Subject: Outdoor mains bug zapper for our garden range

Hello,

We sell garden goods through DIY chains and need a bug zapper for terraces: an ultraviolet lamp inside a high-voltage grid. We expect to sell 100,000 a year. It sits at the cheap end of the shelf, so cost matters a great deal.

It hangs about 2 m up from a hook of up to 10 mm thick, or stands on a table. It must be no more than 400 mm tall, not counting whatever it hangs by, and 200 mm across. With its cord it should weigh no more than 1.25 kg. The hanging point must hold 50 N.

It stays outdoors all summer and runs every night, so we want IP24. It runs on 230 V, 50 Hz, double insulated, from a two-pin European plug on at least 1.5 m of cord. A 60 N pull on the cord must not reach the connections.

It must take the standard 18 W UV-A lamp with a 2G11 cap: two 17.5 mm tubes at 21.5 mm centres, up to 225 mm long below the holder's face, with a cap of up to 43.9 x 23.6 mm. Owners should be able to change the lamp with a screwdriver, without opening the mains wiring.

We want 3,500 to 4,000 V on the grid, and no more than 45 µC left on it once the plug is out. A 12 mm finger pressed with 20 N must not get in, whether or not the part that collects the insects is in place. That part must come off by hand for washing, and must not work loose in the wind.

Our factory is a plastics moulder with a small press shop. Assembly is by hand, with no welding or gluing stations for the casing and grid, and we do not want to pay for two moulds where one would do.

Regards,
Purchasing, garden products

# The design

**What the lamp and the limits fix**

The lamp needs 225 mm below its holder and the product may be 200 mm across, so the lamp stands upright. Its cap goes at the top, which puts the mains parts under a roof and leaves the bottom free to catch insects.

The stack is 40.5 mm for the bowl up to the guard's top face, 226 mm for the lamp, and 81 mm for housing, hood and hanging post. That makes 347.5 mm. The hood is 177 mm across and overhangs the widest louvre by 16 mm.

The load cases are 50 N on the hanging point, 20 N from a finger, 60 N on the cord, and splashing from all sides.

**Choices that shape the lantern**

| Question | Chosen | Rejected, and why |
|---|---|---|
| Grid supply | Isolating transformer, 2.6 kV rms, 5 mA | Capacitor multiplier: ties the grid to the mains and stores charge |
| Grid | Two stamped combs, interleaved | 22 separate wires: at least 22 welds a unit, and there is no welding station |
| Finger guard | Horizontal louvres on ribs | Upright bars: about 190 mm between the bands against about 55 mm between ribs. Deflection grows with the cube of span, so some 40 times softer |
| Cage build | Two equal halves from one mould | One piece: the lower flange, radius 58 mm, traps a core that must fill 62 mm above it |
| Catching part | Bowl on a bayonet, 28° turn | Screw thread: more turning, and no definite locked position |
| Lamp change | From below | From above: the hood would have to come off the mains wiring |

**A grid that is dead when unplugged**

At 3.7 kV, 45 µC corresponds to 12 nF. Two bare combs in air are far below that, so I put no capacitor on the grid. The transformer's secondary floats, and its own leakage limits the current. It weighs 210 g, which the mass limit allows.

Each comb has 11 strips, 4 mm wide, on a 60 mm circle. The gap between neighbours is 4.6 mm, and each tip stops 8 mm short of the other comb's band. Air breaks down at roughly 3 kV/mm, so 3.7 kV needs an insect to bridge most of the gap.

Two 1.6 mm PTFE strands hold the strips apart. Lanced tangs bite 0.4 mm into them and open up and down by turns, so neither comb slides off. The upper comb is screwed to a collar under the housing; the lower one hangs on the strands. The lamp's tubes clear the grid by 10.5 mm.

**Keeping fingers out, bowl on or off**

Fifteen louvres at 12.25 mm pitch leave 8.4 mm between their inner edges. Three ribs and two seam flanges support them in each half. The grid's parts stay about 20 mm inside the cage.

Under the lamp sits a guard with slots 8.4 mm wide. Its rim stands 10.5 mm up inside the cage's lower band, leaving a slit of under 5 mm with the bowl off. A cup in its middle steadies the lamp's tips.

The cage and guard screws stand on oblong patterns. A quarter-turn error therefore shows at once, and the cup always lies along the lamp.

**A bowl that clicks**

I aim for 0.3 to 1 N·m to release it. Two lugs in the cage enter L-slots in the bowl's lip. A ledge over each slot carries the weight, and a toothed spring arm below clicks in behind the lug. The arm is 3 mm deep and bends about 0.9 mm at 19 mm from its root. Strain is 1.5 × 3 × 0.9 / 19² = 1.1%, or 1.4% at 1.1 mm with the bowl pushed up. Plain polypropylene takes about 4% in repeated snaps; the V0 grade's limit must be confirmed.

**Rain and the hanging load**

The housing's rim sits in a groove between the hood's drip edge and a baffle. Screw recesses open downward. Water that gets in leaves by four weep holes, outside a kerb round the lamp holder. Four 3 mm holes drain the bowl.

The ring passes through a 6 mm eye in a 15 mm post. At 50 N the post's section beside the eye sees 50 / 89 mm² = 0.6 MPa, and each of the four hood screws 12.5 N. Only 3.5 mm of post lies above the eye, and 1.5 mm at its centre; the ring bends it there, so that place needs a pull test.

**Pieces and how they are made**

| Piece | Material | Process, and what it asks |
|---|---|---|
| Hood | Black PP V0 | Injection moulding; side pin for the eye, crown cored up to the post |
| Housing | Black PP V0 | Injection moulding; recesses along the pull, side pins for cord and grid-screw holes |
| Cage half, 2 | Black PP V0 | Injection moulding, drawn sideways; louvres taper outward, slides for upright bosses |
| Guard | Black PP V0 | Injection moulding, open-and-shut mould; no undercuts |
| Bowl | Black PP V0 | Injection moulding; wall opens upward, one slide per slot |
| Cord clamp | PA6 V0 | Injection moulding, open-and-shut mould |
| Grid comb, 2 | Galvanised steel, 0.5 mm | Progressive die, then wrapped on a mandrel |
| Board | FR4 | Etched, populated, soldered, varnished |

Polypropylene is cheap and springy. The flame-retardant grade suits the voltage, and carbon black protects it from sun and lamp. At 100,000 a year, moulds and a progressive die are justified.

**Bought parts**

These are the lamp, 2G11 holder, potted transformer with thermal fuse, two-pin plug on 1.8 m of rubber cord, grommet, PTFE strands, eyelet, ring terminal, 25 mm split ring and 28 stainless tapping screws. The board is meant to carry an electronic ballast, which avoids a second iron-cored part; the ballast's components are not drawn.

**Order of assembly**

1. Interleave the combs, clinch the strands and set the eyelet.
2. Screw the lamp holder and transformer into the housing. Fit the grid and connect its leads.
3. Join the cage halves, slide them over the grid and screw them on from inside the housing.
4. Fit the grommet, cord and clamp, then the board, then the hood.
5. Push the lamp in from below, screw on the guard, and test insulation, lamp and grid.
6. Twist on the bowl and thread the ring.

**Check against the brief**

| Target | Verdict |
|---|---|
| 400 mm tall, 200 mm across | Met: 347.5 and 177 mm |
| 1.25 kg with cord | Estimated 1.0 kg, of which 432 g is transformer, lamp, holder, plug and cord; to be weighed |
| 10 mm hook | Met: about 15 mm free above the post |
| Hanging point, 50 N | To be tested, above all the thin part of the post over the eye |
| IP24, outdoors all summer | To be tested, with ageing in the sun, rust on the combs' cut edges, and the heat of ballast and transformer under the hood through a whole night |
| 230 V, double insulated | Two-core supply and insulating casing; insulation to be tested |
| Cord length, 1.5 m | Met: 1.8 m |
| Cord pull, 60 N | To be tested |
| Lamp fit | Met at nominal sizes: 226 mm of room, 44.2 x 24.2 mm sleeve. Only 1 mm is spare in length, so the cage's shrinkage must be checked |
| Lamp change | Handling met: bowl, four screws, pull. Safety missed: the guard comes off with the grid still live unless the plug is out |
| 3,500 to 4,000 V | Met as a peak at 230 V, 2.6 × 1.41 = 3.7 kV; missed if read as rms. Which do you mean? Rms needs another transformer, and insulation for peaks up to 4 × 1.41 = 5.6 kV. Mains 10% low or high gives peaks of 3.3 to 4.04 kV, outside the range at both ends. If it must hold there too, the supply has to be regulated |
| 45 µC | Met: no capacitor on the grid, and the combs' estimated 40 pF × 3.7 kV = 0.15 µC |
| Finger, 20 N | Openings at rest about 8.5 mm wide or less. Louvres estimated to resist 45 N, about half that at 50 °C; to be tested warm |
| Bowl off by hand, stays on | Estimated 0.3 to 0.8 N·m, with little to spare at low friction; to be tested |
| No welding or gluing of casing and grid, no needless second mould | Met: screws, pegs and clinched strands, with one soldered lead on the grid; the cage halves share a mould |
| Low cost | Not costed; tools, parts and assembly time must be priced before release |

**Trade-offs I accept, and what must still change**

- A probe thinner than 8.4 mm still reaches the grid. Isolation and the 5 mA limit are the only protection. Whether they are enough for a child's finger stays open: they must be checked against EN 60335-2-59, and the gaps narrowed if they fall short.
- With the guard unscrewed nothing covers the grid from below, so the plug must be out first. Before release, taking the guard off must itself cut the mains, and that need is missed: the model below has no such cut-off. Still to be worked out are a switch in the housing and a link to it from the guard, some 210 mm below. The link must stay clear of the grid, let no water in and allow for the cage's shrinkage.
- The hood laps the housing's rim by only 1 mm, and the weep holes are open. The casing is splashproof at best, not sealed. If splashes reach the board, the drip edge must come lower and the weep holes need shields.
- The lower comb has no seat, so the grid's foot can move about 1 mm.
- At 10% low mains the lamp drops to an estimated 15 W.
- The post is thick and slows the hood's moulding cycle.
- Twenty-eight screws cost assembly time.
- The heavy parts sit high: the centre of mass is an estimated 205 mm up and 8 mm off the axis. On the 93 mm floor of a plain ball the lantern would tip at a slope of (46.5 − 8) / 205, or 11°. A steep cone under the bowl's curve widens the floor to 121 mm, which gives (60.5 − 8) / 205, or 14°. Standing stability still needs a tilt test.

design.py (build123d, millimetres) builds the pieces and their assembly, and ends with product, the parts list, where each made piece names the folder of its shop programs. Its other words: bodies: what moves as one, the first standing still; joins: how the copies of a body hold; joints: a tree, each at 0 in the pose drawn; after: joints that move first; holds_by: the pair that keeps a setting, or hand, or load; lifted: off the floor for this move; flexible: thin and springy; stops: copies that meet at the end of a range; followers: pushed along until they touch; cables: drawn only; order: each copy with the way it comes from, and how far; show: about six seconds of the product at work; comes_out: pulls right out; slack: loose by nature, but captive; in_place: wound, tied or threaded where it sits; limbs: a latch, tab or flap that bends as part of its piece; yearly: how many are made in a year; spec: the ratings, loads, sizes and flows of such a product; turn: leaves its place by turning.

FILE: design.py
"""Hanging mains bug zapper: an 18 W UV-A lamp inside an isolated 3.7 kV grid, in a louvred lantern with a twist-off bowl."""
from math import cos, pi, radians, sin, sqrt, tan

from build123d import *


WALL, DRAFT, CORE_SLOPE = 2.2, 1, 0.01
BOSS_D, PILOT, CLEAR, SCREW_L = 6.5, 2.3, 3.3, 9.5  # ST2.9 tapping screws
SMALL_BOSS, SMALL_PILOT, SMALL_CLEAR, SMALL_L = 4.6, 1.75, 2.6, 8  # ST2.2 tapping screws of seams and grid

# Bowl
BOWL_H, BALL_R, BALL_Z = 47, 72, 53.5
DRUM_R, DRUM_LEAN, DRUM_H = 64, 0.11, 40  # a steep cone that widens the foot and runs out inside the ball, below the lip
LIP_R, LIP_T, LIP_H, LIP_PLAY = 69.2, WALL, 10.5, 0.3
LEAD_IN = 0.7  # chamfers that centre the bowl on guard and cage, and the lamp in its holder
LUG_W, LUG_H, LUG_L, LUG_PLAY, TWIST = 5, 2.2, 2.2, 0.2, 28  # bayonet
SLOT_AT, TIE_T, TIE_W = 4.5, 1, 16.5  # a tie behind each way in holds the ledge's end
ARM_ROOT, ARM_H, SLIT = 23, 3, 1.3  # the spring arm under each slot
DETENT, TOOTH_L, TOOTH_FLANKS = 0.9, 3.5, (50, 30)
DRAIN_D, DRAIN_R = 3, 35

# Cage, from the bowl's rim up
CAGE_H, LOW_BAND, HIGH_BAND = 219.5, 13.5, 205.5
FOOT_R, NECK_R, HEAD_R = 71.7, 65, 68.5
BELLY_R, BELLY_Z, WAIST_R, WAIST_Z = 72.5, 15, 63.5, 155
LOUVRES, FIRST_LOUVRE, LOUVRE_PITCH = 15, 24.5, 12.25
LOUVRE_W, LOUVRE_ROOT, LOUVRE_TIP, LOUVRE_EDGE = 10, 4, 1.3, 0.6
RIB_X, RIB_LEAN, RIB_T, RIB_ROOT = 50, 4, 2.6, (52, 20)  # root: where the middle and side ribs' draft starts
RIB_BACK, RIB_FRONT = 9.3, 4  # in from the louvres' edge
SEAM_T, SEAM_FRONT, SEAM_IN = 2.5, 1.5, 5
CUP_D, CUP_BORE, CUP_L, SEAM_SEAT = 6.6, 4.6, 5, 1.8  # the cups round the seam screws' heads
SEAM_SCREWS, PEG_Z, PEG_D = (18.5, 201), 116.5, 3
LOW_FLANGE_R, HIGH_FLANGE_R = 58, 54
GUARD_SCREW_R, CAGE_SCREW_R = 61.5, 58.5
CAGE_SCREW_AT = (50, 130, 230, 310)  # an oblong pattern, so the cage screws on only with its seams along the lamp
GUARD_SEAT = -6.5  # leaves room for a lamp of 225, the longest of IEC 60901

# Guard
GUARD_R, GUARD_T, GUARD_BAR, SPOKES = 65, 2.5, 2.5, 12
GUARD_SLOTS, GUARD_SLOT_W = (15, 26, 37, 48), 8.4  # as wide as the louvres' gaps, so what flies in falls through
GUARD_SCREW_AT = (60, 120, 240, 300)  # an oblong pattern, so the cup lies along the lamp
STEADY_H, STEADY_PLAY = 11, 1.5
RIM_H, RIM_T, NICHE_W = 17, 2, 6.8  # the rim ends 1 under the cage's flange, with a niche round each boss

# Housing, from its underside up
HOUSING_H, FLARE = 30, [(HEAD_R, 0), (75, 15.5), (85.5, 28.5)]
RECESS_W, RECESS_H, RECESS_R, POCKET_L = 12.5, 21, 69.5, 20
HOOD_SCREW_R, HOOD_SCREW_Z, WELL_D = 74, 24, 6.5
COLLAR_H, PAD_W, PAD_L, SPIGOT_R, SPIGOT_H = 21.5, 4.4, 9, 65, 2
SEAT_L, SEAT_T = 4, 1.5  # ribs on the collar that the grid's band seats against
CORD_D, CORD_X, CORD_Y, CORD_Z, GROMMET_D = 6, -22, 64, 9, 9
CLAMP_Y, CLAMP_SPAN, CLAMP_T, SQUEEZE, SADDLE_T, SADDLE_PITCH = 48, 15, 3, 1.6, 1.5, 4.3
WEEP_D, WEEP_R, KERB_R, KERB_T, KERB_H = 5, 60, 40, 1.3, 3  # water leaves outside the kerb, clear of socket and leads
LEAD_D, LEAD_HOLE, LEAD_OFF = 2.4, 3, (3, 5)  # the grid's leads pass either side of the collar

# Hood, from its drip edge up
HOOD_R, HOOD_EDGE = 88.5, 3
SKIRT = [(HOOD_R, HOOD_EDGE), (68, 10), (50.5, 21)]
CROWN = [(31, 22), (21, 29.5), (15, 39.5)]
POST_D, POST_TOP, POST_HOLE, EYE_D, EYE_Z = 15, 52, 4.5, 6, 45.5
BAFFLE_R, BAFFLE_T = 81, 1.3
RING_D, RING_WIRE, RING_TURNS = 25, 1.5, 1.9
RING_PAST, RING_LIFT, RING_DROOP = 1.2, 0.4, 25

# Grid
SHEET, GRID_R, COMB_H, BAND_H, GRID_H = 0.5, 30, 158, 9, 175
STRIPS, STRIP_W, TIP_W, TIP_L = 11, 4, 2, 4
CORNER_R, LAP_R, LAP, LAP_GAP = 20, 29.75, 3, 0.05  # the band stays flat at each strip
BEAD_W, BEAD_L, BEAD_H = 0.8, 106, 0.6  # a bead for the strips' channel section
STRAND_D, STRAND_AT, CLINCH = 1.6, (26.5, 148.5), 0.4
STRAND_LAP = 3  # strips at the back under whose tangs a strand's ends lie side by side
TANG_W, TANG_L, TANG_H = 1.5, 6, SHEET + STRAND_D - CLINCH  # lanced at the clinched height
TANG_TURNS = [180 * (k % 2) for k in range(STRIPS)]  # tangs open up and down by turns, so no comb can slide off the strands
EYELET_D, EYELET_HEAD = 2.5, 4.5
TAG_HOLE = 0.8  # the red lead is hooked through a strip's tip and soldered
TERMINAL_D, TERMINAL_T, TERMINAL_L, BARREL_D, BARREL_L = 6, 0.8, 11, 3.2, 5  # DIN 46234 2.5-1

# Lamp and socket: IEC 60061 cap 2G11
TUBE_D, TUBE_PITCH, LAMP_L, CAP, BRIDGE_AT = 17.5, 21.5, 219.5, (43, 23, 37), 8
PIN_D, PIN_L, PINS = 2.35, 6.5, (-16.5, -5.5, 5.5, 16.5)
SOCKET, EAR_X, EAR_Z, EAR_T = (48, 28, 14), 29, 10, 2.5
SLEEVE_H, CAP_PLAY = 13, 1.2  # the holder's sleeve takes the largest cap, 43.9 x 23.6
LATCH_W, LATCH_T, LATCH_AT, BARB = 4, 1.2, 9, 0.4

# Grid transformer: EI 41 in a clamp frame
TX_CORE, TX_COIL, TX_PITCH, TX_FOOT_W, TX_FOOT_T = (42, 21, 34), (27, 38, 21), 53, 10, 1
TX_Y, TX_SEAT = -35, 11

PLUG_D, PLUG_FACE, PLUG_L, PLUG_PIN_D, PLUG_PIN_L, PLUG_PITCH = 36.5, 18, 50, 4.8, 19, 19
PLUG_AT, CORD_HANGS = (-62, 165, PLUG_D / 2), 86

# Board
BOARD, BOARD_Y, BOARD_CORNER = (112, 50), 12, 3
BOARD_T, BOARD_AT, BOARD_HOLE, WIRE_HOLE = 1.6, 20, 3.2, 1.6
BOARD_SCREWS = [(-51, -8), (51, -8), (-48, 32), (48, 32)]
MAINS_PADS = [(-28, 33), (-20, 33)]
LAMP_PADS = [(-2, -9), (5, -9), (25, -9), (32, -9)]
PRIMARY_PADS = [(-39, -9), (-24, -9)]

DECK = BOWL_H + CAGE_H
HOOD_Z = DECK + HOUSING_H - 1
GRID_TOP = DECK - COLLAR_H + BAND_H
LIP_BORE = [(LIP_R - LIP_T - 0.3, BOWL_H - 14), (LIP_R - LIP_T, BOWL_H + LIP_H)]
LUG_AT = SLOT_AT + LUG_PLAY + LUG_H / 2
STRIP_ANGLE = 360 / STRIPS
HIGH_LAP, RED_STRIP, LOW_LAP = (-90 + k * STRIP_ANGLE for k in (0, 1, 1.5))
STRAND_TURNS = 1 + STRAND_LAP / (2 * STRIPS)
BAND_RADII = [2 * SHEET, *[CORNER_R] * (STRIPS - 1), 2 * SHEET]
LOUVRE_Z = [FIRST_LOUVRE + k * LOUVRE_PITCH for k in range(LOUVRES)]
CLAMP_Z = CORD_Z + (CORD_D - SQUEEZE) / 2
CLAMP_SCREWS = [(CORD_X + side * CLAMP_SPAN / 2, CLAMP_Y) for side in (-1, 1)]
TX_SCREWS = [(side * TX_PITCH / 2, TX_Y) for side in (-1, 1)]
UP = (Align.CENTER, Align.CENTER, Align.MIN)
DOWN = (Align.CENTER, Align.CENTER, Align.MAX)


def polar(r, angle):
    return r * cos(radians(angle)), r * sin(radians(angle))


LEAD_HOLES = [polar(GRID_R + LEAD_OFF[0], HIGH_LAP), polar(GRID_R - LEAD_OFF[1], RED_STRIP)]
GUARD_SCREWS = [polar(GUARD_SCREW_R, a) for a in GUARD_SCREW_AT]
CAGE_SCREWS = [polar(CAGE_SCREW_R, a) for a in CAGE_SCREW_AT]


def cage_r(z):
    """The louvres' outer radius, which swings from belly to waist."""
    return (BELLY_R + WAIST_R) / 2 + (BELLY_R - WAIST_R) / 2 * cos(pi * (z - BELLY_Z) / (WAIST_Z - BELLY_Z))


def cage_line(back):
    """The cage's outline between its bands, set back from the louvres' edges."""
    return [(cage_r(z) - back, z) for z in (LOW_BAND - 1, *LOUVRE_Z, HIGH_BAND + 1)]


def turned(outline, inset=0):
    """The solid of revolution inside an outline that starts and ends on the axis, or the room so far inside it."""
    with BuildPart() as solid:
        with BuildSketch(Plane.XZ) as section:
            make_face([*outline.edges(), *outline.mirror(Plane.YZ).edges()])
            if inset:
                offset(amount=-inset, kind=Kind.INTERSECTION)
                fillet(section.vertices().filter_by_position(Axis.X, 1, HOOD_R), inset / 3)
            split(bisect_by=Plane.YZ)
        revolve()
    return solid.part


def boss(height, depth, d=BOSS_D):
    """A drafted screw boss under its seat at z = 0."""
    with BuildPart() as part:
        Cone(d / 2 + height * CORE_SLOPE, d / 2, height, align=DOWN)
        Cone(PILOT / 2 - depth * CORE_SLOPE, PILOT / 2, depth, align=DOWN, mode=Mode.SUBTRACT)
    return part.part


def bowl_body(inset=0):
    """A slice of a sphere, on a cone that widens its foot."""
    with BuildPart() as body:
        with Locations((0, 0, BALL_Z)):
            Sphere(BALL_R - inset, rotation=(0, 0, 45))
        Cone(DRUM_R - inset - DRUM_H * DRUM_LEAN, DRUM_R - inset + DRUM_H * DRUM_LEAN, 2 * DRUM_H, rotation=(0, 0, 45))
        split(bisect_by=Plane.XY.offset(inset))
        fillet(body.edges().group_by(Axis.Z)[0], 4 - inset)
    return body.part


def bayonet_slot():
    """The room of an L-slot through the lip: its ledge carries the bowl, and its floor is a spring arm whose tooth clicks in behind the lug."""
    shut, tip, way_in = -LUG_W / 2, LUG_W / 2 - LUG_PLAY, (LIP_R - LIP_T / 2) * sin(radians(TWIST))
    with BuildPart() as slot:
        with BuildSketch(Plane.YZ.offset(LIP_R - 15)) as section, Locations((0, BOWL_H + SLOT_AT)):
            with Locations((shut, -ARM_H - SLIT)):
                Rectangle(ARM_ROOT - shut, SLIT, align=Align.MIN)
                Rectangle(tip - shut, ARM_H + SLIT, align=Align.MIN)
            with Locations((shut, 0)):
                Rectangle(way_in - shut, LUG_H + 2 * LUG_PLAY, align=Align.MIN)
            fillet(section.vertices().filter_by(lambda v: abs(v.X - shut) < 0.01 or abs(v.X - ARM_ROOT) < 0.01), 0.5)
            with Locations((way_in, 0)):
                Rectangle(LUG_W + 2.5, LIP_H - SLOT_AT, align=(Align.CENTER, Align.MIN))
            with Locations((tip, 0)):
                Trapezoid(TOOTH_L, LUG_PLAY + DETENT, *TOOTH_FLANKS, align=Align.MIN, mode=Mode.SUBTRACT)
        extrude(amount=2 * LIP_R)
        with BuildSketch(Plane.XZ):
            Polygon(*LIP_BORE, *[(0, z) for _, z in LIP_BORE[::-1]], align=None)
        revolve(mode=Mode.SUBTRACT)
    return slot.part


def make_bowl():
    (foot_r, foot_z), (top_r, top_z) = LIP_BORE
    with BuildPart() as tie:
        with BuildSketch(Plane.XZ):
            Polygon((foot_r - TIE_T, foot_z - 4), (foot_r + 0.3, foot_z - 4), (top_r + 1, top_z), (top_r - TIE_T, top_z), align=None)
        revolve()
        with BuildSketch(Plane.YZ), Locations((ARM_ROOT, foot_z - 5)):
            Trapezoid(TIE_W, BOWL_H, 90 - DRAFT, align=Align.MIN)
        extrude(amount=LIP_R, mode=Mode.INTERSECT)
    with BuildPart() as bowl:
        add(bowl_body())
        split(bisect_by=Plane.XY.offset(BOWL_H), keep=Keep.BOTTOM)
        fillet(bowl.edges().group_by(Axis.Z)[-1], 0.6)
        add(bowl_body(WALL), mode=Mode.SUBTRACT)
        with BuildSketch(Plane.XZ):
            Polygon(*LIP_BORE, (LIP_R - 0.15 - LEAD_IN, top_z), (LIP_R - 0.15, top_z - 1.5 * LEAD_IN), (LIP_R, BOWL_H), (LIP_R + 1, BOWL_H), (LIP_R + 1, BOWL_H - 2), (foot_r + 1, foot_z), align=None)
        revolve()
        with PolarLocations(0, 2, 90):
            add(tie.part)
            add(bayonet_slot(), mode=Mode.SUBTRACT)
        with Locations((0, 0, top_z)):
            Cone(top_r - 2, top_r + LEAD_IN, LEAD_IN + 2, align=DOWN, mode=Mode.SUBTRACT)
        with PolarLocations(DRAIN_R, 4):
            Hole(DRAIN_D / 2, WALL + 1)
    return bowl.part


def cage_ribs(front):
    """The half shell that ribs and seam flanges are cut from."""
    with BuildPart() as shell:
        with BuildSketch(Plane.XZ):
            Polygon(*cage_line(front), *cage_line(RIB_BACK)[::-1], align=None)
        revolve(axis=Axis((0, 0, 0), (0, 0, -1)), revolution_arc=180)
    return shell.part


def make_cage():
    bore, low, high = LIP_R + LIP_PLAY, LOW_BAND - 2.5, HIGH_BAND + WALL
    with BuildPart() as ribs:
        for side in (-1, 0, 1):
            with BuildSketch(), Locations((side * RIB_X, -RIB_ROOT[abs(side)])):
                Trapezoid(RIB_T, BELLY_R / 2, 90 - DRAFT * 0.75, rotation=180, align=(Align.CENTER, Align.MIN))
            extrude(amount=CAGE_H, dir=(-side * RIB_LEAN, 0, CAGE_H))
        add(cage_ribs(RIB_FRONT), mode=Mode.INTERSECT)
    with BuildPart() as seams:
        Box(2 * BELLY_R, 2 * SEAM_T, CAGE_H, align=UP)
        add(cage_ribs(SEAM_FRONT), mode=Mode.INTERSECT)
    with BuildPart() as cage:
        with BuildSketch(Plane.XZ) as section:
            for z in LOUVRE_Z:
                with Locations((cage_r(z), z)):
                    Polygon((0, -LOUVRE_TIP / 2), (0, LOUVRE_TIP / 2), (-LOUVRE_W, LOUVRE_ROOT / 2), (-LOUVRE_W, -LOUVRE_ROOT / 2), align=None)
            fillet(section.vertices(), LOUVRE_EDGE)
            Polygon((bore, 2 * LEAD_IN), (bore + LEAD_IN, 0), (FOOT_R, 0), (BELLY_R, LOW_BAND), (BELLY_R - RIB_BACK - 0.1, LOW_BAND + 1), (LOW_FLANGE_R, LOW_BAND + 0.3), (LOW_FLANGE_R, low + 1.4), (bore - 0.15, low), align=None)
            Polygon((NECK_R, HIGH_BAND), (HEAD_R, CAGE_H), (SPIGOT_R + 0.6, CAGE_H), (NECK_R - WALL, high), (HIGH_FLANGE_R, high), (HIGH_FLANGE_R, HIGH_BAND - 0.6), (cage_r(HIGH_BAND) - RIB_BACK - 0.1, HIGH_BAND - 1), align=None)
            corners = [(FOOT_R, 0), (BELLY_R, LOW_BAND), (NECK_R, HIGH_BAND), (HEAD_R, CAGE_H)]
            fillet([section.vertices().sort_by_distance(c)[0] for c in corners], 0.6)
        revolve(axis=Axis((0, 0, 0), (0, 0, -1)), revolution_arc=180)
        add([ribs.part, seams.part])
        with BuildSketch(Plane.XZ.offset(bore - LUG_L)), Locations((0, LUG_AT)):
            RectangleRounded(LUG_W, LUG_H, 0.4)
        extrude(amount=LUG_L + 1)
        with Locations(*CAGE_SCREWS[2:]), Locations((0, 0, CAGE_H)):
            add(boss(CAGE_H - high + 0.5, CAGE_H - high - 1))
        with Locations(*GUARD_SCREWS[2:]), Locations(Pos(Z=GUARD_SEAT) * Rot(X=180)):
            add(boss(low + 1.5 - GUARD_SEAT, low + 1 - GUARD_SEAT, BOSS_D - 0.5))
        # The right seam takes the screw heads and the other half's peg; the left has the bosses and the peg.
        for z in SEAM_SCREWS:
            with Locations(Plane.XZ * Pos(cage_r(z) - SEAM_IN, z)):
                Cone(CUP_D / 2, CUP_D / 2 - 0.1, CUP_L, align=UP)
                with Locations((0, 0, CUP_L)):
                    CounterBoreHole(SMALL_CLEAR / 2, CUP_BORE / 2, CUP_L - SEAM_SEAT, CUP_L)
            with Locations(Plane.XZ * Pos(SEAM_IN - cage_r(z), z)):
                Cone(SMALL_BOSS / 2 + 0.15, SMALL_BOSS / 2, SMALL_L + 0.5, align=UP)
                Hole(SMALL_PILOT / 2, SMALL_L - 1)
        with Locations(Plane.XZ * Pos(cage_r(PEG_Z) - SEAM_IN, PEG_Z)):
            Hole(PEG_D / 2 + 0.2, SEAM_T + 1)
        with Locations(Plane.XZ * Pos(SEAM_IN - cage_r(PEG_Z), PEG_Z)):
            Cone(PEG_D / 2 - 0.15, PEG_D / 2, SEAM_T, align=DOWN)
    return cage.part


def make_guard():
    with BuildSketch() as slots:
        for r in GUARD_SLOTS[::-1]:
            Circle(r + GUARD_SLOT_W)
            Circle(r, mode=Mode.SUBTRACT)
        SlotCenterToCenter(TUBE_PITCH, 2 * GUARD_SLOTS[0] + 0.2, mode=Mode.SUBTRACT)
        # Every other spoke stops short, which leaves long slots under the grid.
        for r, count in zip(GUARD_SLOTS[1:], (SPOKES // 2, SPOKES)):
            with PolarLocations(r - 1, count):
                Rectangle(GUARD_R, GUARD_BAR, align=(Align.MIN, Align.CENTER), mode=Mode.SUBTRACT)
        fillet(slots.vertices(), 1)
    with BuildSketch() as outline:
        Circle(GUARD_R)
        with Locations(*[Rot(Z=a) for a in GUARD_SCREW_AT]):
            SlotCenterPoint((GUARD_R, 0), (GUARD_SCREW_R, 0), NICHE_W, mode=Mode.SUBTRACT)
    with BuildPart() as rim:
        extrude(outline.sketch, RIM_H, taper=DRAFT)
        extrude(offset(outline.sketch, -RIM_T, mode=Mode.PRIVATE), RIM_H, taper=-DRAFT, mode=Mode.SUBTRACT)
    with BuildPart() as guard:
        with BuildSketch():
            Circle(GUARD_R)
            add(slots.sketch, mode=Mode.SUBTRACT)
            with Locations(*GUARD_SCREWS):
                Circle(CLEAR / 2, mode=Mode.SUBTRACT)
            Circle(DRAIN_D, mode=Mode.SUBTRACT)
        extrude(amount=-GUARD_T)
        chamfer(guard.faces().sort_by(Axis.Z)[0].outer_wire().edges(), LEAD_IN)
        # The rim stands up inside the cage's band: it stiffens the edge and shuts the way round it to a finger.
        add(rim.part)
        # The cup that steadies the lamp's tips.
        with BuildSketch():
            SlotCenterToCenter(TUBE_PITCH, TUBE_D + STEADY_PLAY + 2 * WALL)
        extrude(amount=STEADY_H, taper=DRAFT)
        with BuildSketch():
            SlotCenterToCenter(TUBE_PITCH, TUBE_D + STEADY_PLAY)
        extrude(amount=STEADY_H, taper=-2 * DRAFT, mode=Mode.SUBTRACT)
    return guard.part


def housing_body(inset=0):
    """The flared dish with four screw recesses and the cord's pocket."""
    with BuildLine() as outline:
        Line((0, 0), FLARE[0])
        ThreePointArc(*FLARE)
        Polyline(FLARE[-1], (FLARE[-1][0], 2 * HOUSING_H), (0, 2 * HOUSING_H))
    with BuildPart() as body:
        add(turned(outline.line, inset))
        with BuildSketch(Plane.XY.offset(RECESS_H + inset)), PolarLocations(RECESS_R + POCKET_L / 2, 4):
            RectangleRounded(POCKET_L + 2 * inset, RECESS_W + 2 * inset, 1 + inset)
        extrude(amount=-HOUSING_H, taper=-DRAFT, mode=Mode.SUBTRACT)
        with PolarLocations(HOOD_SCREW_R, 4), Locations((0, 0, HOOD_SCREW_Z + inset)):
            Cone(WELL_D / 2 + inset + 0.15, WELL_D / 2 + inset, WELL_D, align=DOWN, mode=Mode.SUBTRACT)
        with BuildSketch(Plane.XY.offset(CORD_Z + GROMMET_D - 1 + inset)), Locations((CORD_X, CORD_Y + POCKET_L / 2)):
            RectangleRounded(GROMMET_D + 6 + 2 * inset, POCKET_L + 2 * inset, 1 + inset)
        extrude(amount=-HOUSING_H, taper=-DRAFT * 0.6, mode=Mode.SUBTRACT)
    return body.part


def grid_pilots():
    """The two screw holes in the collar."""
    return [Solid.make_cylinder(SMALL_PILOT / 2, HOOD_R * 2, Plane((0, side * (GRID_R - PAD_L - 0.5), BAND_H / 2 - COLLAR_H), z_dir=(0, side, 0))) for side in (-1, 1)]


def post_cores():
    """The hollows under the board's tall posts."""
    return [Pos(x, y) * Solid.make_cone(1.9, 1.6, BOARD_AT - SCREW_L - 1.5) for x, y in BOARD_SCREWS]

def make_housing():
    with BuildPart() as housing:
        add(housing_body())
        split(bisect_by=Plane.XY.offset(HOUSING_H), keep=Keep.BOTTOM)
        add(housing_body(WALL), mode=Mode.SUBTRACT)
        # The kerb on the floor; underneath, the grid's collar with its seat ribs and two screw pads, and the spigot that centres the cage.
        with BuildSketch(Plane.XZ):
            with Locations((KERB_R, WALL)):
                Trapezoid(KERB_T, KERB_H, 90 - DRAFT, align=Align.MIN)
            Polygon((LAP_R - 0.1, 0), (LAP_R - 2.3, 0), (LAP_R - 2.05, -COLLAR_H), (LAP_R - 0.35, -COLLAR_H), align=None)
            Polygon((SPIGOT_R, 0), (SPIGOT_R - 1.8, 0), (SPIGOT_R - 1.7, -SPIGOT_H), (SPIGOT_R - 0.4, -SPIGOT_H), align=None)
        revolve()
        with BuildSketch(Plane.XY.offset(-COLLAR_H)), Locations((0, PAD_L / 2 + 0.1 - LAP_R), (0, GRID_R - PAD_L / 2 - 0.1)):
            Rectangle(PAD_W, PAD_L)
        extrude(amount=COLLAR_H, taper=-DRAFT * 0.55)
        with BuildSketch(), PolarLocations(GRID_R + SHEET, STRIPS, HIGH_LAP + STRIP_ANGLE / 2):
            Rectangle(SEAT_L, SEAT_T)
        extrude(amount=BAND_H - COLLAR_H, taper=DRAFT * 0.6)
        add(grid_pilots(), mode=Mode.SUBTRACT)
        # Inside: board posts, bosses for socket and transformer, and the cord's two saddles between its bosses.
        with BuildSketch(Plane.XY.offset(WALL)), Locations((CORD_X, CLAMP_Y)), GridLocations(1, SADDLE_PITCH, 1, 2):
            Rectangle(CLAMP_SPAN, SADDLE_T)
        extrude(amount=CLAMP_Z - CORD_D + SQUEEZE - WALL, taper=DRAFT)
        for places, seat in ((BOARD_SCREWS, BOARD_AT), ([(-EAR_X, 0), (EAR_X, 0)], EAR_Z), (TX_SCREWS, TX_SEAT), (CLAMP_SCREWS, CLAMP_Z)):
            with Locations(*[(x, y, seat) for x, y in places]):
                add(boss(seat - WALL + 0.5, min(seat - WALL + 0.5, SCREW_L)))
        add(post_cores(), mode=Mode.SUBTRACT)
        with BuildSketch():
            SlotOverall(SOCKET[0] + 0.6, SOCKET[1] + 0.6)
            with Locations(*CAGE_SCREWS):
                Circle(CLEAR / 2)
            with Locations(*LEAD_HOLES):
                Circle(LEAD_HOLE / 2)
            with PolarLocations(WEEP_R, 4):
                Circle(WEEP_D / 2)
        extrude(amount=WALL, mode=Mode.SUBTRACT)
        with PolarLocations(HOOD_SCREW_R, 4), Locations((0, 0, HOOD_SCREW_Z)):
            Hole(CLEAR / 2, WALL + 1)
        with Locations(Plane.XZ * Pos(CORD_X, CORD_Z, -CORD_Y)):
            Hole(GROMMET_D / 2, WALL + 1)
    return housing.part


def hood_body(inset=0):
    with BuildLine() as outline:
        Polyline((0, -10), (HOOD_R, -10), SKIRT[0])
        ThreePointArc(*SKIRT)
        Line(SKIRT[-1], CROWN[0])
        ThreePointArc(*CROWN)
        Line(CROWN[-1], (0, CROWN[-1][1]))
    return turned(outline.line, inset)


def make_hood():
    crown, seat = CROWN[-1][1], DECK + HOOD_SCREW_Z + WALL - HOOD_Z
    # Inside: four screw bosses, and a baffle that makes a groove with the drip edge for the housing's rim.
    with BuildPart() as inside:
        with PolarLocations(HOOD_SCREW_R, 4), Locations(Pos(Z=seat) * Rot(X=180)):
            add(boss(20, SCREW_L - 1))
        with BuildSketch(Plane.XZ), Locations((BAFFLE_R, 0)):
            Rectangle(BAFFLE_T, 10, align=(Align.MAX, Align.MIN))
        revolve()
        add(hood_body(WALL / 2), mode=Mode.INTERSECT)
    with BuildPart() as hood:
        add(hood_body())
        split(bisect_by=Plane.XY)
        with Locations((0, 0, crown)):
            Cone(POST_D / 2 + 0.1, POST_D / 2 - 0.1, POST_TOP - crown, align=UP)
        rounds = hood.edges().filter_by(GeomType.CIRCLE).filter_by(lambda e: e.is_closed)
        fillet([e for e in rounds if any(abs(e.arc_center.Z - z) < 0.01 for z in (0, HOOD_EDGE, SKIRT[-1][1], crown, POST_TOP))], 1)
        add(hood_body(WALL), mode=Mode.SUBTRACT)
        add(inside.part)
        with Locations((0, 0, crown + 0.8)):
            Cone(POST_D / 2 - WALL + 0.2, POST_D / 2 - WALL, WALL + 1, align=DOWN, mode=Mode.SUBTRACT)
        with Locations(Plane.XZ * Pos(0, EYE_Z)):
            Hole(EYE_D / 2, POST_D)
        with Locations((0, 0, POST_TOP)):
            Hole(POST_HOLE / 2, 2)
    return hood.part


def make_clamp():
    with BuildPart() as clamp:
        with BuildSketch():
            SlotCenterToCenter(CLAMP_SPAN, BOSS_D + 1.5)
            with GridLocations(CLAMP_SPAN, 1, 2, 1):
                Circle(CLEAR / 2, mode=Mode.SUBTRACT)
        extrude(amount=CLAMP_T)
    return clamp.part


def band_corners(out=0):
    """The corners of a comb's band, so far outside its inner face, from the inner end of the lap round to the outer."""
    half, inner, outer = radians(STRIP_ANGLE / 2), LAP_R + out, LAP_R + SHEET + LAP_GAP + out
    knee = lambda x: (GRID_R + out - x * cos(half)) / sin(half)
    between = [polar((GRID_R + out) / cos(half), k * STRIP_ANGLE) for k in range(1, STRIPS)]
    return [(inner, -LAP), (inner, knee(inner)), *between, (outer, -knee(outer)), (outer, LAP)]


def comb_strip(turn):
    """A beaded strip, lying flat, whose two tangs are turned by this angle."""
    with BuildPart() as strip:
        with BuildSketch():
            Polygon((0, BAND_H), (STRIP_W / 2, BAND_H), (STRIP_W / 2, COMB_H - TIP_L - 2), (TIP_W / 2, COMB_H - TIP_L), (TIP_W / 2, COMB_H), (0, COMB_H), align=None)
            mirror(about=Plane.YZ)
            with Locations(*[(0, at) for at in STRAND_AT]):
                Rectangle(TANG_W, TANG_L, mode=Mode.SUBTRACT)
        extrude(amount=SHEET)
        for top, mode in ((BEAD_H + SHEET, Mode.ADD), (BEAD_H, Mode.SUBTRACT)):
            with BuildSketch(Plane.XY.offset(top)), Locations((0, GRID_H / 2)):
                Rectangle(BEAD_W, BEAD_L)
            extrude(amount=-BEAD_H, taper=-45, mode=mode)
        # Each tang steps up over its strand and bites a notch into it, which keeps the strip from sliding along.
        end, lean = TANG_H * (sqrt(2) - 1) - TANG_L, SHEET / 2 * tan(radians(22.5))
        with BuildSketch(*[Plane.YZ.rotated((0, 0, turn)).shift_origin((0, at, 0)) for at in STRAND_AT]), Locations((TANG_L / 2, 0)):
            Polygon((-lean, 0), (lean, 0), (lean, SHEET), (lean - TANG_H, TANG_H + SHEET), (end, TANG_H + SHEET), (end, TANG_H), (-lean - TANG_H, TANG_H), align=None)
        extrude(amount=TANG_W / 2, both=True)
    return strip.part


def make_comb():
    with BuildPart() as comb:
        with BuildSketch():
            with BuildLine():
                for out in (0, SHEET):
                    FilletPolyline(*band_corners(out), radius=[r + out for r in BAND_RADII])
                for k in (0, -1):
                    Line(band_corners()[k], band_corners(SHEET)[k])
            make_face()
        extrude(amount=BAND_H)
        for place, turn in zip(PolarLocations(GRID_R, STRIPS, STRIP_ANGLE / 2), TANG_TURNS):
            with Locations(place), Locations(Plane.YZ):
                add(comb_strip(turn))
        with Locations(Plane.YZ * Pos(0, BAND_H / 2)):
            Hole(SMALL_CLEAR / 2, 2 * GRID_R)
        with PolarLocations(GRID_R, 1, RED_STRIP - LOW_LAP), Locations(Plane.YZ * Pos(0, COMB_H - TIP_L / 2)):
            Hole(TAG_HOLE / 2, 2 * SHEET)
    return comb.part


def make_board():
    with BuildPart() as board:
        with BuildSketch(), Locations((0, BOARD_Y)):
            RectangleRounded(*BOARD, BOARD_CORNER)
        extrude(amount=BOARD_T)
        with Locations(*BOARD_SCREWS):
            Hole(BOARD_HOLE / 2)
        with Locations(*MAINS_PADS, *LAMP_PADS, *PRIMARY_PADS):
            Hole(WIRE_HOLE / 2)
    return board.part


def make_lamp():
    with BuildPart() as lamp:
        with GridLocations(TUBE_PITCH, 1, 2, 1):
            Cylinder(TUBE_D / 2, LAMP_L, align=DOWN)
        fillet(lamp.edges().group_by(Axis.Z)[0], 4)
        with Locations((0, 0, BRIDGE_AT - LAMP_L)):
            Cylinder(3, TUBE_PITCH, rotation=(0, 90, 0))
        with BuildSketch():
            SlotOverall(*CAP[:2])
        extrude(amount=-CAP[2])
        with Locations((0, 0, -LATCH_AT)), GridLocations(1, CAP[1], 1, 2):
            Box(LATCH_W + 2, 2, LATCH_W + 2, align=DOWN, mode=Mode.SUBTRACT)
        with Locations(*[(x, 0) for x in PINS]):
            Cylinder(PIN_D / 2, PIN_L, align=UP)
    return lamp.part


def make_socket():
    wall, tip = (CAP[1] + CAP_PLAY) / 2, CAP[1] / 2 - BARB
    with BuildPart() as socket:
        with BuildSketch(Plane.XY.offset(SOCKET[2])):
            SlotOverall(*SOCKET[:2])
        extrude(amount=-SOCKET[2] - SLEEVE_H)
        # The sleeve leads the cap in, and a latch on each side clicks into the cap's recess.
        with BuildSketch():
            SlotOverall(CAP[0] + CAP_PLAY, CAP[1] + CAP_PLAY)
        extrude(amount=-SLEEVE_H, mode=Mode.SUBTRACT)
        chamfer(socket.faces().sort_by(Axis.Z)[0].inner_wires()[0].edges(), LEAD_IN)
        with BuildSketch(Plane.YZ):
            Polygon((wall, CAP_PLAY / 2 - LATCH_AT - 0.1), (tip, -LATCH_AT - BARB - 0.1), (wall, LEAD_IN - SLEEVE_H), align=None)
            mirror(about=Plane.YZ)
        extrude(amount=LATCH_W / 2, both=True)
        with GridLocations(LATCH_W + 1, 1, 2, 1):
            Box(1, SOCKET[1], SLEEVE_H, align=DOWN, mode=Mode.SUBTRACT)
        with GridLocations(1, 2 * (wall + LATCH_T + 1), 1, 2):
            Box(LATCH_W + 1, 2, SLEEVE_H, align=DOWN, mode=Mode.SUBTRACT)
        with BuildSketch(Plane.XY.offset(EAR_Z)):
            SlotCenterToCenter(2 * EAR_X, 9)
            with GridLocations(2 * EAR_X, 1, 2, 1):
                Circle(CLEAR / 2, mode=Mode.SUBTRACT)
        extrude(amount=EAR_T)
        with Locations(*[(x, 0) for x in PINS]):
            Hole(PIN_D / 2, PIN_L + 1)
    return socket.part


def make_transformer():
    with BuildPart() as transformer:
        with Locations((0, 0, TX_CORE[2] / 2)):
            Box(*TX_COIL)
            fillet(transformer.edges().filter_by(Axis.Z), 4)
            Box(*TX_CORE)
        with BuildSketch():
            SlotCenterToCenter(TX_PITCH, TX_FOOT_W)
            with GridLocations(TX_PITCH, 1, 2, 1):
                Circle(CLEAR / 2, mode=Mode.SUBTRACT)
        extrude(amount=TX_FOOT_T)
    return transformer.part


def make_terminal():
    with BuildPart() as terminal:
        with BuildSketch():
            Circle(TERMINAL_D / 2)
            Rectangle(BARREL_D - 1, TERMINAL_L - BARREL_L + 1, align=(Align.CENTER, Align.MIN))
            Circle(SMALL_CLEAR / 2, mode=Mode.SUBTRACT)
        extrude(amount=TERMINAL_T)
        with BuildSketch(Plane.XZ.offset(-TERMINAL_L)), Locations((0, BARREL_D / 2 + 0.1)):
            Circle(BARREL_D / 2)
            Circle(BARREL_D / 2 - TERMINAL_T, mode=Mode.SUBTRACT)
        extrude(amount=BARREL_L)
    return terminal.part


def make_coil(r, wire, turns):
    """The split ring, or a strand with its ends lapped."""
    pitch = wire + 0.05
    with BuildPart() as coil:
        with BuildLine():
            path = Helix(pitch, turns * pitch, r, center=(0, 0, -turns * pitch / 2))
        with BuildSketch(Plane(path @ 0, z_dir=path % 0)):
            Circle(wire / 2)
        sweep(is_frenet=True)
    return coil.part


def make_spool(bore, waist, head, grip, rim):
    """An eyelet or grommet as set, with a rim on each side of its grip."""
    with BuildPart() as spool:
        Cylinder(waist / 2, grip, align=UP)
        with Locations((0, 0, -rim), (0, 0, grip)):
            Cylinder(head / 2, rim, align=UP)
        fillet(spool.edges().group_by(Axis.Z)[0] + spool.edges().group_by(Axis.Z)[-1], 0.8 * rim)
        Hole(bore / 2)
    return spool.part


def make_plug():
    with BuildPart() as plug:
        Cylinder(PLUG_D / 2, PLUG_FACE, align=UP)
        with Locations((0, 0, PLUG_FACE)):
            Cone(PLUG_D / 2 - 4, CORD_D / 2 + 2, PLUG_L - PLUG_FACE, align=UP)
        with GridLocations(PLUG_PITCH, 1, 2, 1):
            Cylinder(PLUG_PIN_D / 2, PLUG_PIN_L, align=DOWN)
    return plug.part


def make_screw(d, length):
    with BuildPart() as screw:
        Cylinder(0.95 * d, 0.83 * d, align=UP)
        fillet(screw.edges().sort_by(Axis.Z)[-1], 0.4 * d)
        Cylinder(d / 2, length - 0.8 * d, align=DOWN)
        with Locations((0, 0, 0.8 * d - length)):
            Cone(0.1 * d, d / 2, 0.8 * d, align=DOWN)
        with Locations((0, 0, 0.83 * d)), PolarLocations(0, 2, 0, 180):
            Box(d, 0.22 * d, 0.45 * d, align=DOWN, mode=Mode.SUBTRACT)
    return screw.part


FLIP, FRONT, BACK = Rot(X=180), Rot(X=90), Rot(X=-90)
EYE = (0, 0, HOOD_Z + EYE_Z)
GRID_SCREW_Z = GRID_TOP - BAND_H / 2
LAP_T = 2 * SHEET + LAP_GAP

if __name__ == "__main__":
    cage, comb = make_cage(), make_comb()
    strand = make_coil(GRID_R + SHEET + STRAND_D / 2, STRAND_D, STRAND_TURNS)
    ring = make_coil((RING_D - RING_WIRE) / 2, RING_WIRE, RING_TURNS)
    screw, small_screw = make_screw(2.9, SCREW_L), make_screw(2.2, SMALL_L)
    halves = [Pos(Z=BOWL_H) * Rot(Z=a) for a in (0, 180)]
    low_comb = Pos(Z=GRID_TOP - GRID_H) * Rot(Z=LOW_LAP)
    assembly = Compound(children=[
        Pos(Z=DECK) * make_housing(),  # Housing-1
        Pos(Z=HOOD_Z) * make_hood(),  # Hood-1
        *[place * cage for place in halves],  # Cage half
        Pos(Z=BOWL_H + GUARD_SEAT) * make_guard(),  # Guard-1
        make_bowl(),  # Bowl-1
        Pos(Z=GRID_TOP) * Rot(Z=HIGH_LAP) * FLIP * comb,  # Grid comb-1
        low_comb * comb,  # Grid comb-2
        *[Pos(Z=GRID_TOP - at) * Rot(Z=270 - 180 * STRAND_TURNS) * strand for at in STRAND_AT],  # Strand
        low_comb * Pos(LAP_R, 0, BAND_H / 2) * Rot(Y=90) * make_spool(EYELET_D - 0.6, EYELET_D, EYELET_HEAD, LAP_T, 0.5),  # Eyelet-1
        Pos(0, -LAP_R - LAP_T, GRID_SCREW_Z) * FRONT * make_terminal(),  # Ring terminal-1
        Pos(0, TX_Y, DECK + TX_SEAT) * make_transformer(),  # Transformer-1
        Pos(Z=DECK) * make_socket(),  # Lamp socket-1
        Pos(Z=DECK) * make_lamp(),  # Lamp-1
        Pos(Z=DECK + BOARD_AT) * make_board(),  # Board-1
        Pos(CORD_X, CLAMP_Y, DECK + CLAMP_Z) * make_clamp(),  # Cord clamp-1
        Pos(CORD_X, CORD_Y, DECK + CORD_Z) * FRONT * make_spool(CORD_D, GROMMET_D, GROMMET_D + 3, WALL, 1.5),  # Grommet-1
        Pos(PLUG_AT) * FRONT * make_plug(),  # Plug-1
        Pos(EYE) * Rot(Y=-RING_DROOP) * Pos(RING_PAST - (RING_D - RING_WIRE) / 2, 0, RING_LIFT) * Rot(Z=180 * (3 - RING_TURNS)) * ring,  # Ring-1
        *[Pos(*polar(HOOD_SCREW_R, a), DECK + HOOD_SCREW_Z) * FLIP * screw for a in range(0, 360, 90)],  # Hood screw
        *[Pos(x, y, DECK + WALL) * screw for x, y in CAGE_SCREWS],  # Cage screw
        *[Pos(x, y, BOWL_H + GUARD_SEAT - GUARD_T) * FLIP * screw for x, y in GUARD_SCREWS],  # Guard screw
        *[Pos(x, 0, DECK + EAR_Z + EAR_T) * screw for x in (-EAR_X, EAR_X)],  # Socket screw
        *[Pos(x, y, DECK + TX_SEAT + TX_FOOT_T) * screw for x, y in TX_SCREWS],  # Transformer screw
        *[Pos(x, y, DECK + BOARD_AT + BOARD_T) * screw for x, y in BOARD_SCREWS],  # Board screw
        *[Pos(x, y, DECK + CLAMP_Z + CLAMP_T) * screw for x, y in CLAMP_SCREWS],  # Clamp screw
        *[place * Pos(cage_r(z) - SEAM_IN, -SEAM_SEAT, z) * FRONT * small_screw for place in halves for z in SEAM_SCREWS],  # Seam screw
        Pos(0, -LAP_R - LAP_T - TERMINAL_T, GRID_SCREW_Z) * FRONT * small_screw,  # Grid screw-1
        Pos(0, GRID_R + SHEET, GRID_SCREW_Z) * BACK * small_screw,  # Grid screw-2
    ])


def copies(name, count):
    return [f"{name}-{k + 1}" for k in range(count)]


def put(names, way, travel):
    return {"put": names, "from": way, "travel": travel}


def lead(d, finish, *points):
    return {"d": d, "finish": finish, "through": [["lantern", list(at), list(way)] for at, way in points]}


X, Y, Z = (1, 0, 0), (0, 1, 0), (0, 0, 1)
LEFT, FORE, BELOW = (-1, 0, 0), (0, -1, 0), (0, 0, -1)
UNDER_BOARD, CORD_AT = DECK + BOARD_AT, DECK + CORD_Z
SHEATH_END = (CORD_X, CLAMP_Y - 6, CORD_AT)
COIL_Z, PRIMARY_Y, SECONDARY_Y = DECK + TX_SEAT + TX_CORE[2] / 2, TX_Y + TX_COIL[1] / 2, TX_Y - TX_COIL[1] / 2
BLACK_PP = {"material": "PP V0", "finish": "#2b2b2b plastic"}  # carbon black guards it against sun and lamp
ARM_BOX = [[LIP_R - 8, LUG_W / 2 - 1, BOWL_H + SLOT_AT - ARM_H - SLIT / 2], [LIP_R + 1, ARM_ROOT - 0.5, BOWL_H + SLOT_AT + LUG_PLAY + DETENT + 0.1]]


def arm(k):
    """The spring arm under the bowl's k-th slot."""
    turn = lambda p: [round(v, 3) for v in (Rot(Z=180 * k - 90) * Pos(*p)).position]
    a, b = map(turn, ARM_BOX)
    root = (sqrt((LIP_R - LIP_T / 2) ** 2 - ARM_ROOT**2), ARM_ROOT, BOWL_H + SLOT_AT - ARM_H / 2)
    return {"name": f"detent{k + 1}", "of": "Bowl-1", "box": [list(map(min, a, b)), list(map(max, a, b))], "at": turn(root), "axis": turn(X), "range": [0, 3]}


def grid_lead(finish, x, hole, *ends):
    """6 kV silicone wire from the transformer's secondary, back under its core and down through the floor."""
    under = [((x, SECONDARY_Y, COIL_Z - 4), FORE), ((x, SECONDARY_Y - 5, COIL_Z - 13), BELOW), ((hole[0], SECONDARY_Y + 6, DECK + TX_SEAT - 3), Y)]
    return lead(LEAD_D, finish, *under, *[(at, BELOW) for at in ((*hole, DECK + WALL + 1), (*hole, DECK - 1), *ends)])


product = {
    "name": "Hanging outdoor bug zapper",
    "yearly": 100000,
    "pieces": {
        "Housing": {"folder": "housing", **BLACK_PP},
        "Hood": {"folder": "hood", **BLACK_PP},
        "Cage half": {"folder": "cage_half", **BLACK_PP},
        "Guard": {"folder": "guard", **BLACK_PP},
        "Bowl": {"folder": "bowl", **BLACK_PP},
        "Cord clamp": {"folder": "cord_clamp", "material": "PA6 V0", "finish": "white plastic"},
        "Grid comb": {"folder": "grid_comb", "material": "galvanised steel DX51D", "finish": "zinc steel"},
        "Board": {"folder": "board", "material": "FR4", "finish": "green plastic"},
        "Strand": {"bought": "PTFE cord 1.6 mm", "material": "PTFE", "finish": "white plastic", "flexible": True},
        "Eyelet": {"bought": "brass eyelet DIN 7340 2.5 x 3", "material": "brass C260", "finish": "brass"},
        "Ring terminal": {"bought": "crimp ring terminal DIN 46234 2.5-1, tinned", "material": "copper", "finish": "tin"},
        # 2.6 kV rms is 3.7 kV at the peak; the secondary floats, limits its own current, and holds no charge once unplugged
        "Transformer": {"bought": "isolating high-voltage transformer EI 41, 230 V to 2.6 kV, 5 mA short-circuit-proof, potted coil with thermal fuse and flying leads", "material": "steel DC01", "finish": "zinc steel", "grams": 210},
        "Lamp": {"bought": "UV-A 365 nm fluorescent lamp 18 W 2G11", "material": "glass", "finish": "white", "grams": 60},
        "Lamp socket": {"bought": "2G11 lamp holder 2 A 500 V with latches and push-in terminals", "material": "PBT-GF30 V0", "finish": "white plastic", "grams": 22},
        "Grommet": {"bought": "cable grommet 6 x 9 for a 2.2 wall", "material": "rubber EPDM", "finish": "black rubber"},
        "Plug": {"bought": "CEE 7/17 mains plug 16 A 250 V on 1.8 m of H05RN-F 2 x 0.75 cord", "material": "rubber CR", "finish": "black rubber", "grams": 140},
        "Ring": {"bought": "split ring 25 mm", "material": "stainless spring steel 301", "finish": "stainless steel"},
        **{f"{use} screw": {"bought": f"TAPPING 2.9x{SCREW_L}", "finish": "stainless steel"} for use in ("Hood", "Cage", "Guard", "Socket", "Transformer", "Board", "Clamp")},
        **{f"{use} screw": {"bought": f"TAPPING 2.2x{SMALL_L}", "finish": "stainless steel"} for use in ("Seam", "Grid")},
    },
    "bodies": {"lantern": ["Housing-1"], "bowl": ["Bowl-1"], "ring": ["Ring-1"]},

    "joins": [
        *[[strand, comb, "crimp"] for strand in copies("Strand", 2) for comb in copies("Grid comb", 2)],
        ["Eyelet-1", "Grid comb-2", "stake"],
        ["Grommet-1", "Housing-1", "snap"],
        ["Lamp-1", "Lamp socket-1", "snap"],  # the latches let go at a straight pull
    ],
    "joints": [
        {"name": "bowl", "type": "turn-slide", "on": "lantern", "moves": "bowl", "at": [0, 0, BOWL_H], "axis": BELOW,
         "range": {"turn": [0, TWIST], "slide": [0, 40]}, "after": {"bowl.turn": TWIST}, "comes_out": True, "lifted": True, "holds_by": ["detent1", "Cage half-1"]},
        {"name": "ring", "type": "hinge", "on": "lantern", "moves": "ring", "at": EYE, "axis": Y, "range": [0, 180 + 2 * RING_DROOP], "slack": True},  # a loose link in the post's eye
    ],
    "stops": [{"joint": "bowl.turn", "at": 0, "between": ["Bowl-1", "Cage half-1"]}],
    "limbs": [arm(k) for k in range(2)],
    "followers": [{"joint": f"detent{k + 1}", "between": ["Bowl-1", f"Cage half-{k + 1}"], "toward": -1} for k in range(2)],
    "cables": [
        lead(CORD_D, "black rubber", ((PLUG_AT[0], PLUG_AT[1] - PLUG_L, PLUG_AT[2]), FORE), ((CORD_X - 6, CORD_HANGS, BOWL_H), Z), ((CORD_X - 2, CORD_HANGS, CORD_AT - 25), Z), ((CORD_X, CORD_Y + 3, CORD_AT), FORE), (SHEATH_END, FORE)),
        *[lead(2, finish, (SHEATH_END, FORE), ((*pad, UNDER_BOARD), Z)) for finish, pad in zip(("brown plastic", "blue plastic"), MAINS_PADS)],
        *[lead(1.6, "white plastic", ((*pad, UNDER_BOARD), BELOW), ((pad[0], 0, UNDER_BOARD - 3.5), Y), (((x + pad[0]) / 2, 22 + k * 2, UNDER_BOARD - 6), LEFT), ((x / 2, SOCKET[1] / 2, DECK + EAR_Z), FORE)) for k, (x, pad) in enumerate(zip(PINS, LAMP_PADS))],
        *[lead(1.6, "yellow plastic", ((*pad, UNDER_BOARD + BOARD_T), Z), ((x - 6, PRIMARY_Y + 8, COIL_Z + up), X), ((x, PRIMARY_Y, COIL_Z + up), FORE)) for pad, x, up in zip(PRIMARY_PADS, (0, -7), (8, 4))],
        grid_lead("black rubber", -7, LEAD_HOLES[0], (0, -LAP_R - LAP_T - BARREL_D / 2, GRID_SCREW_Z + TERMINAL_L)),
        grid_lead("#b0122a rubber", 7, LEAD_HOLES[1], (*LEAD_HOLES[1], DECK - COLLAR_H + 3), (*polar(GRID_R - 1, RED_STRIP), GRID_TOP - GRID_H + COMB_H - TIP_L / 2)),
    ],
    "order": [
        {"group": "grid", "steps": [
            {"put": ["Grid comb-1"]},
            put(["Grid comb-2"], BELOW, COMB_H),
            {"put": copies("Strand", 2), "in_place": "threaded"},  # woven under the tangs, which are then clinched on a mandrel
            put(["Eyelet-1"], (*polar(1, LOW_LAP), 0), 10)]},
        {"group": "cage", "steps": [
            {"put": ["Cage half-1"]},
            put(["Cage half-2"], Y, 20),
            put(["Seam screw-1", "Seam screw-2"], FORE, 50),
            put(["Seam screw-3", "Seam screw-4"], Y, 50)]},
        {"put": ["Housing-1"]},
        put(["Lamp socket-1"], Z, 40),
        put(copies("Socket screw", 2), Z, 40),
        put(["Transformer-1"], Z, 40),
        put(copies("Transformer screw", 2), Z, 40),
        put(["@grid"], BELOW, 20),
        put(["Ring terminal-1"], FORE, 10),
        put(["Grid screw-1"], FORE, 20),
        put(["Grid screw-2"], Y, 20),
        put(["@cage"], BELOW, 200),
        put(copies("Cage screw", 4), Z, 40),
        put(["Grommet-1"], Y, 30),
        put(["Plug-1"], Y, 30),
        put(["Cord clamp-1"], Z, 30),
        put(copies("Clamp screw", 2), Z, 30),
        put(["Board-1"], Z, 20),
        put(copies("Board screw", 4), Z, 20),
        put(["Hood-1"], Z, 40),
        *[{"put": [f"Hood screw-{k + 1}"], "path": [(0, 0, -30), (*polar(30, 90 * k), 0)]} for k in range(4)],
        put(["Lamp-1"], BELOW, 240),
        put(["Guard-1"], BELOW, 20),
        put(copies("Guard screw", 4), BELOW, 20),
        {**put(["Bowl-1"], BELOW, 25), "turn": {"at": [0, 0, 0], "axis": BELOW, "angle": TWIST}},
        {"put": ["Ring-1"], "in_place": "threaded"},
    ],
    "show": [
        {"move": {"ring": 90 + RING_DROOP}, "seconds": 1},
        {"light": True, "seconds": 1.5},
        {"light": False, "seconds": 0.3},
        {"move": {"bowl.turn": TWIST}, "seconds": 0.7},
        {"move": {"bowl.slide": 40}, "seconds": 0.8},
        {"move": {"bowl.slide": 0}, "seconds": 0.8},
        {"move": {"bowl.turn": 0}, "seconds": 0.7},
        {"light": True, "seconds": 1},
    ],
    "spec": {"size": [180, None, 350], "volts": 230, "watts": 20, "ip": 24, "use": "outdoor", "loads": [{"on": "Ring-1", "newtons": 50, "way": Z}]},
}
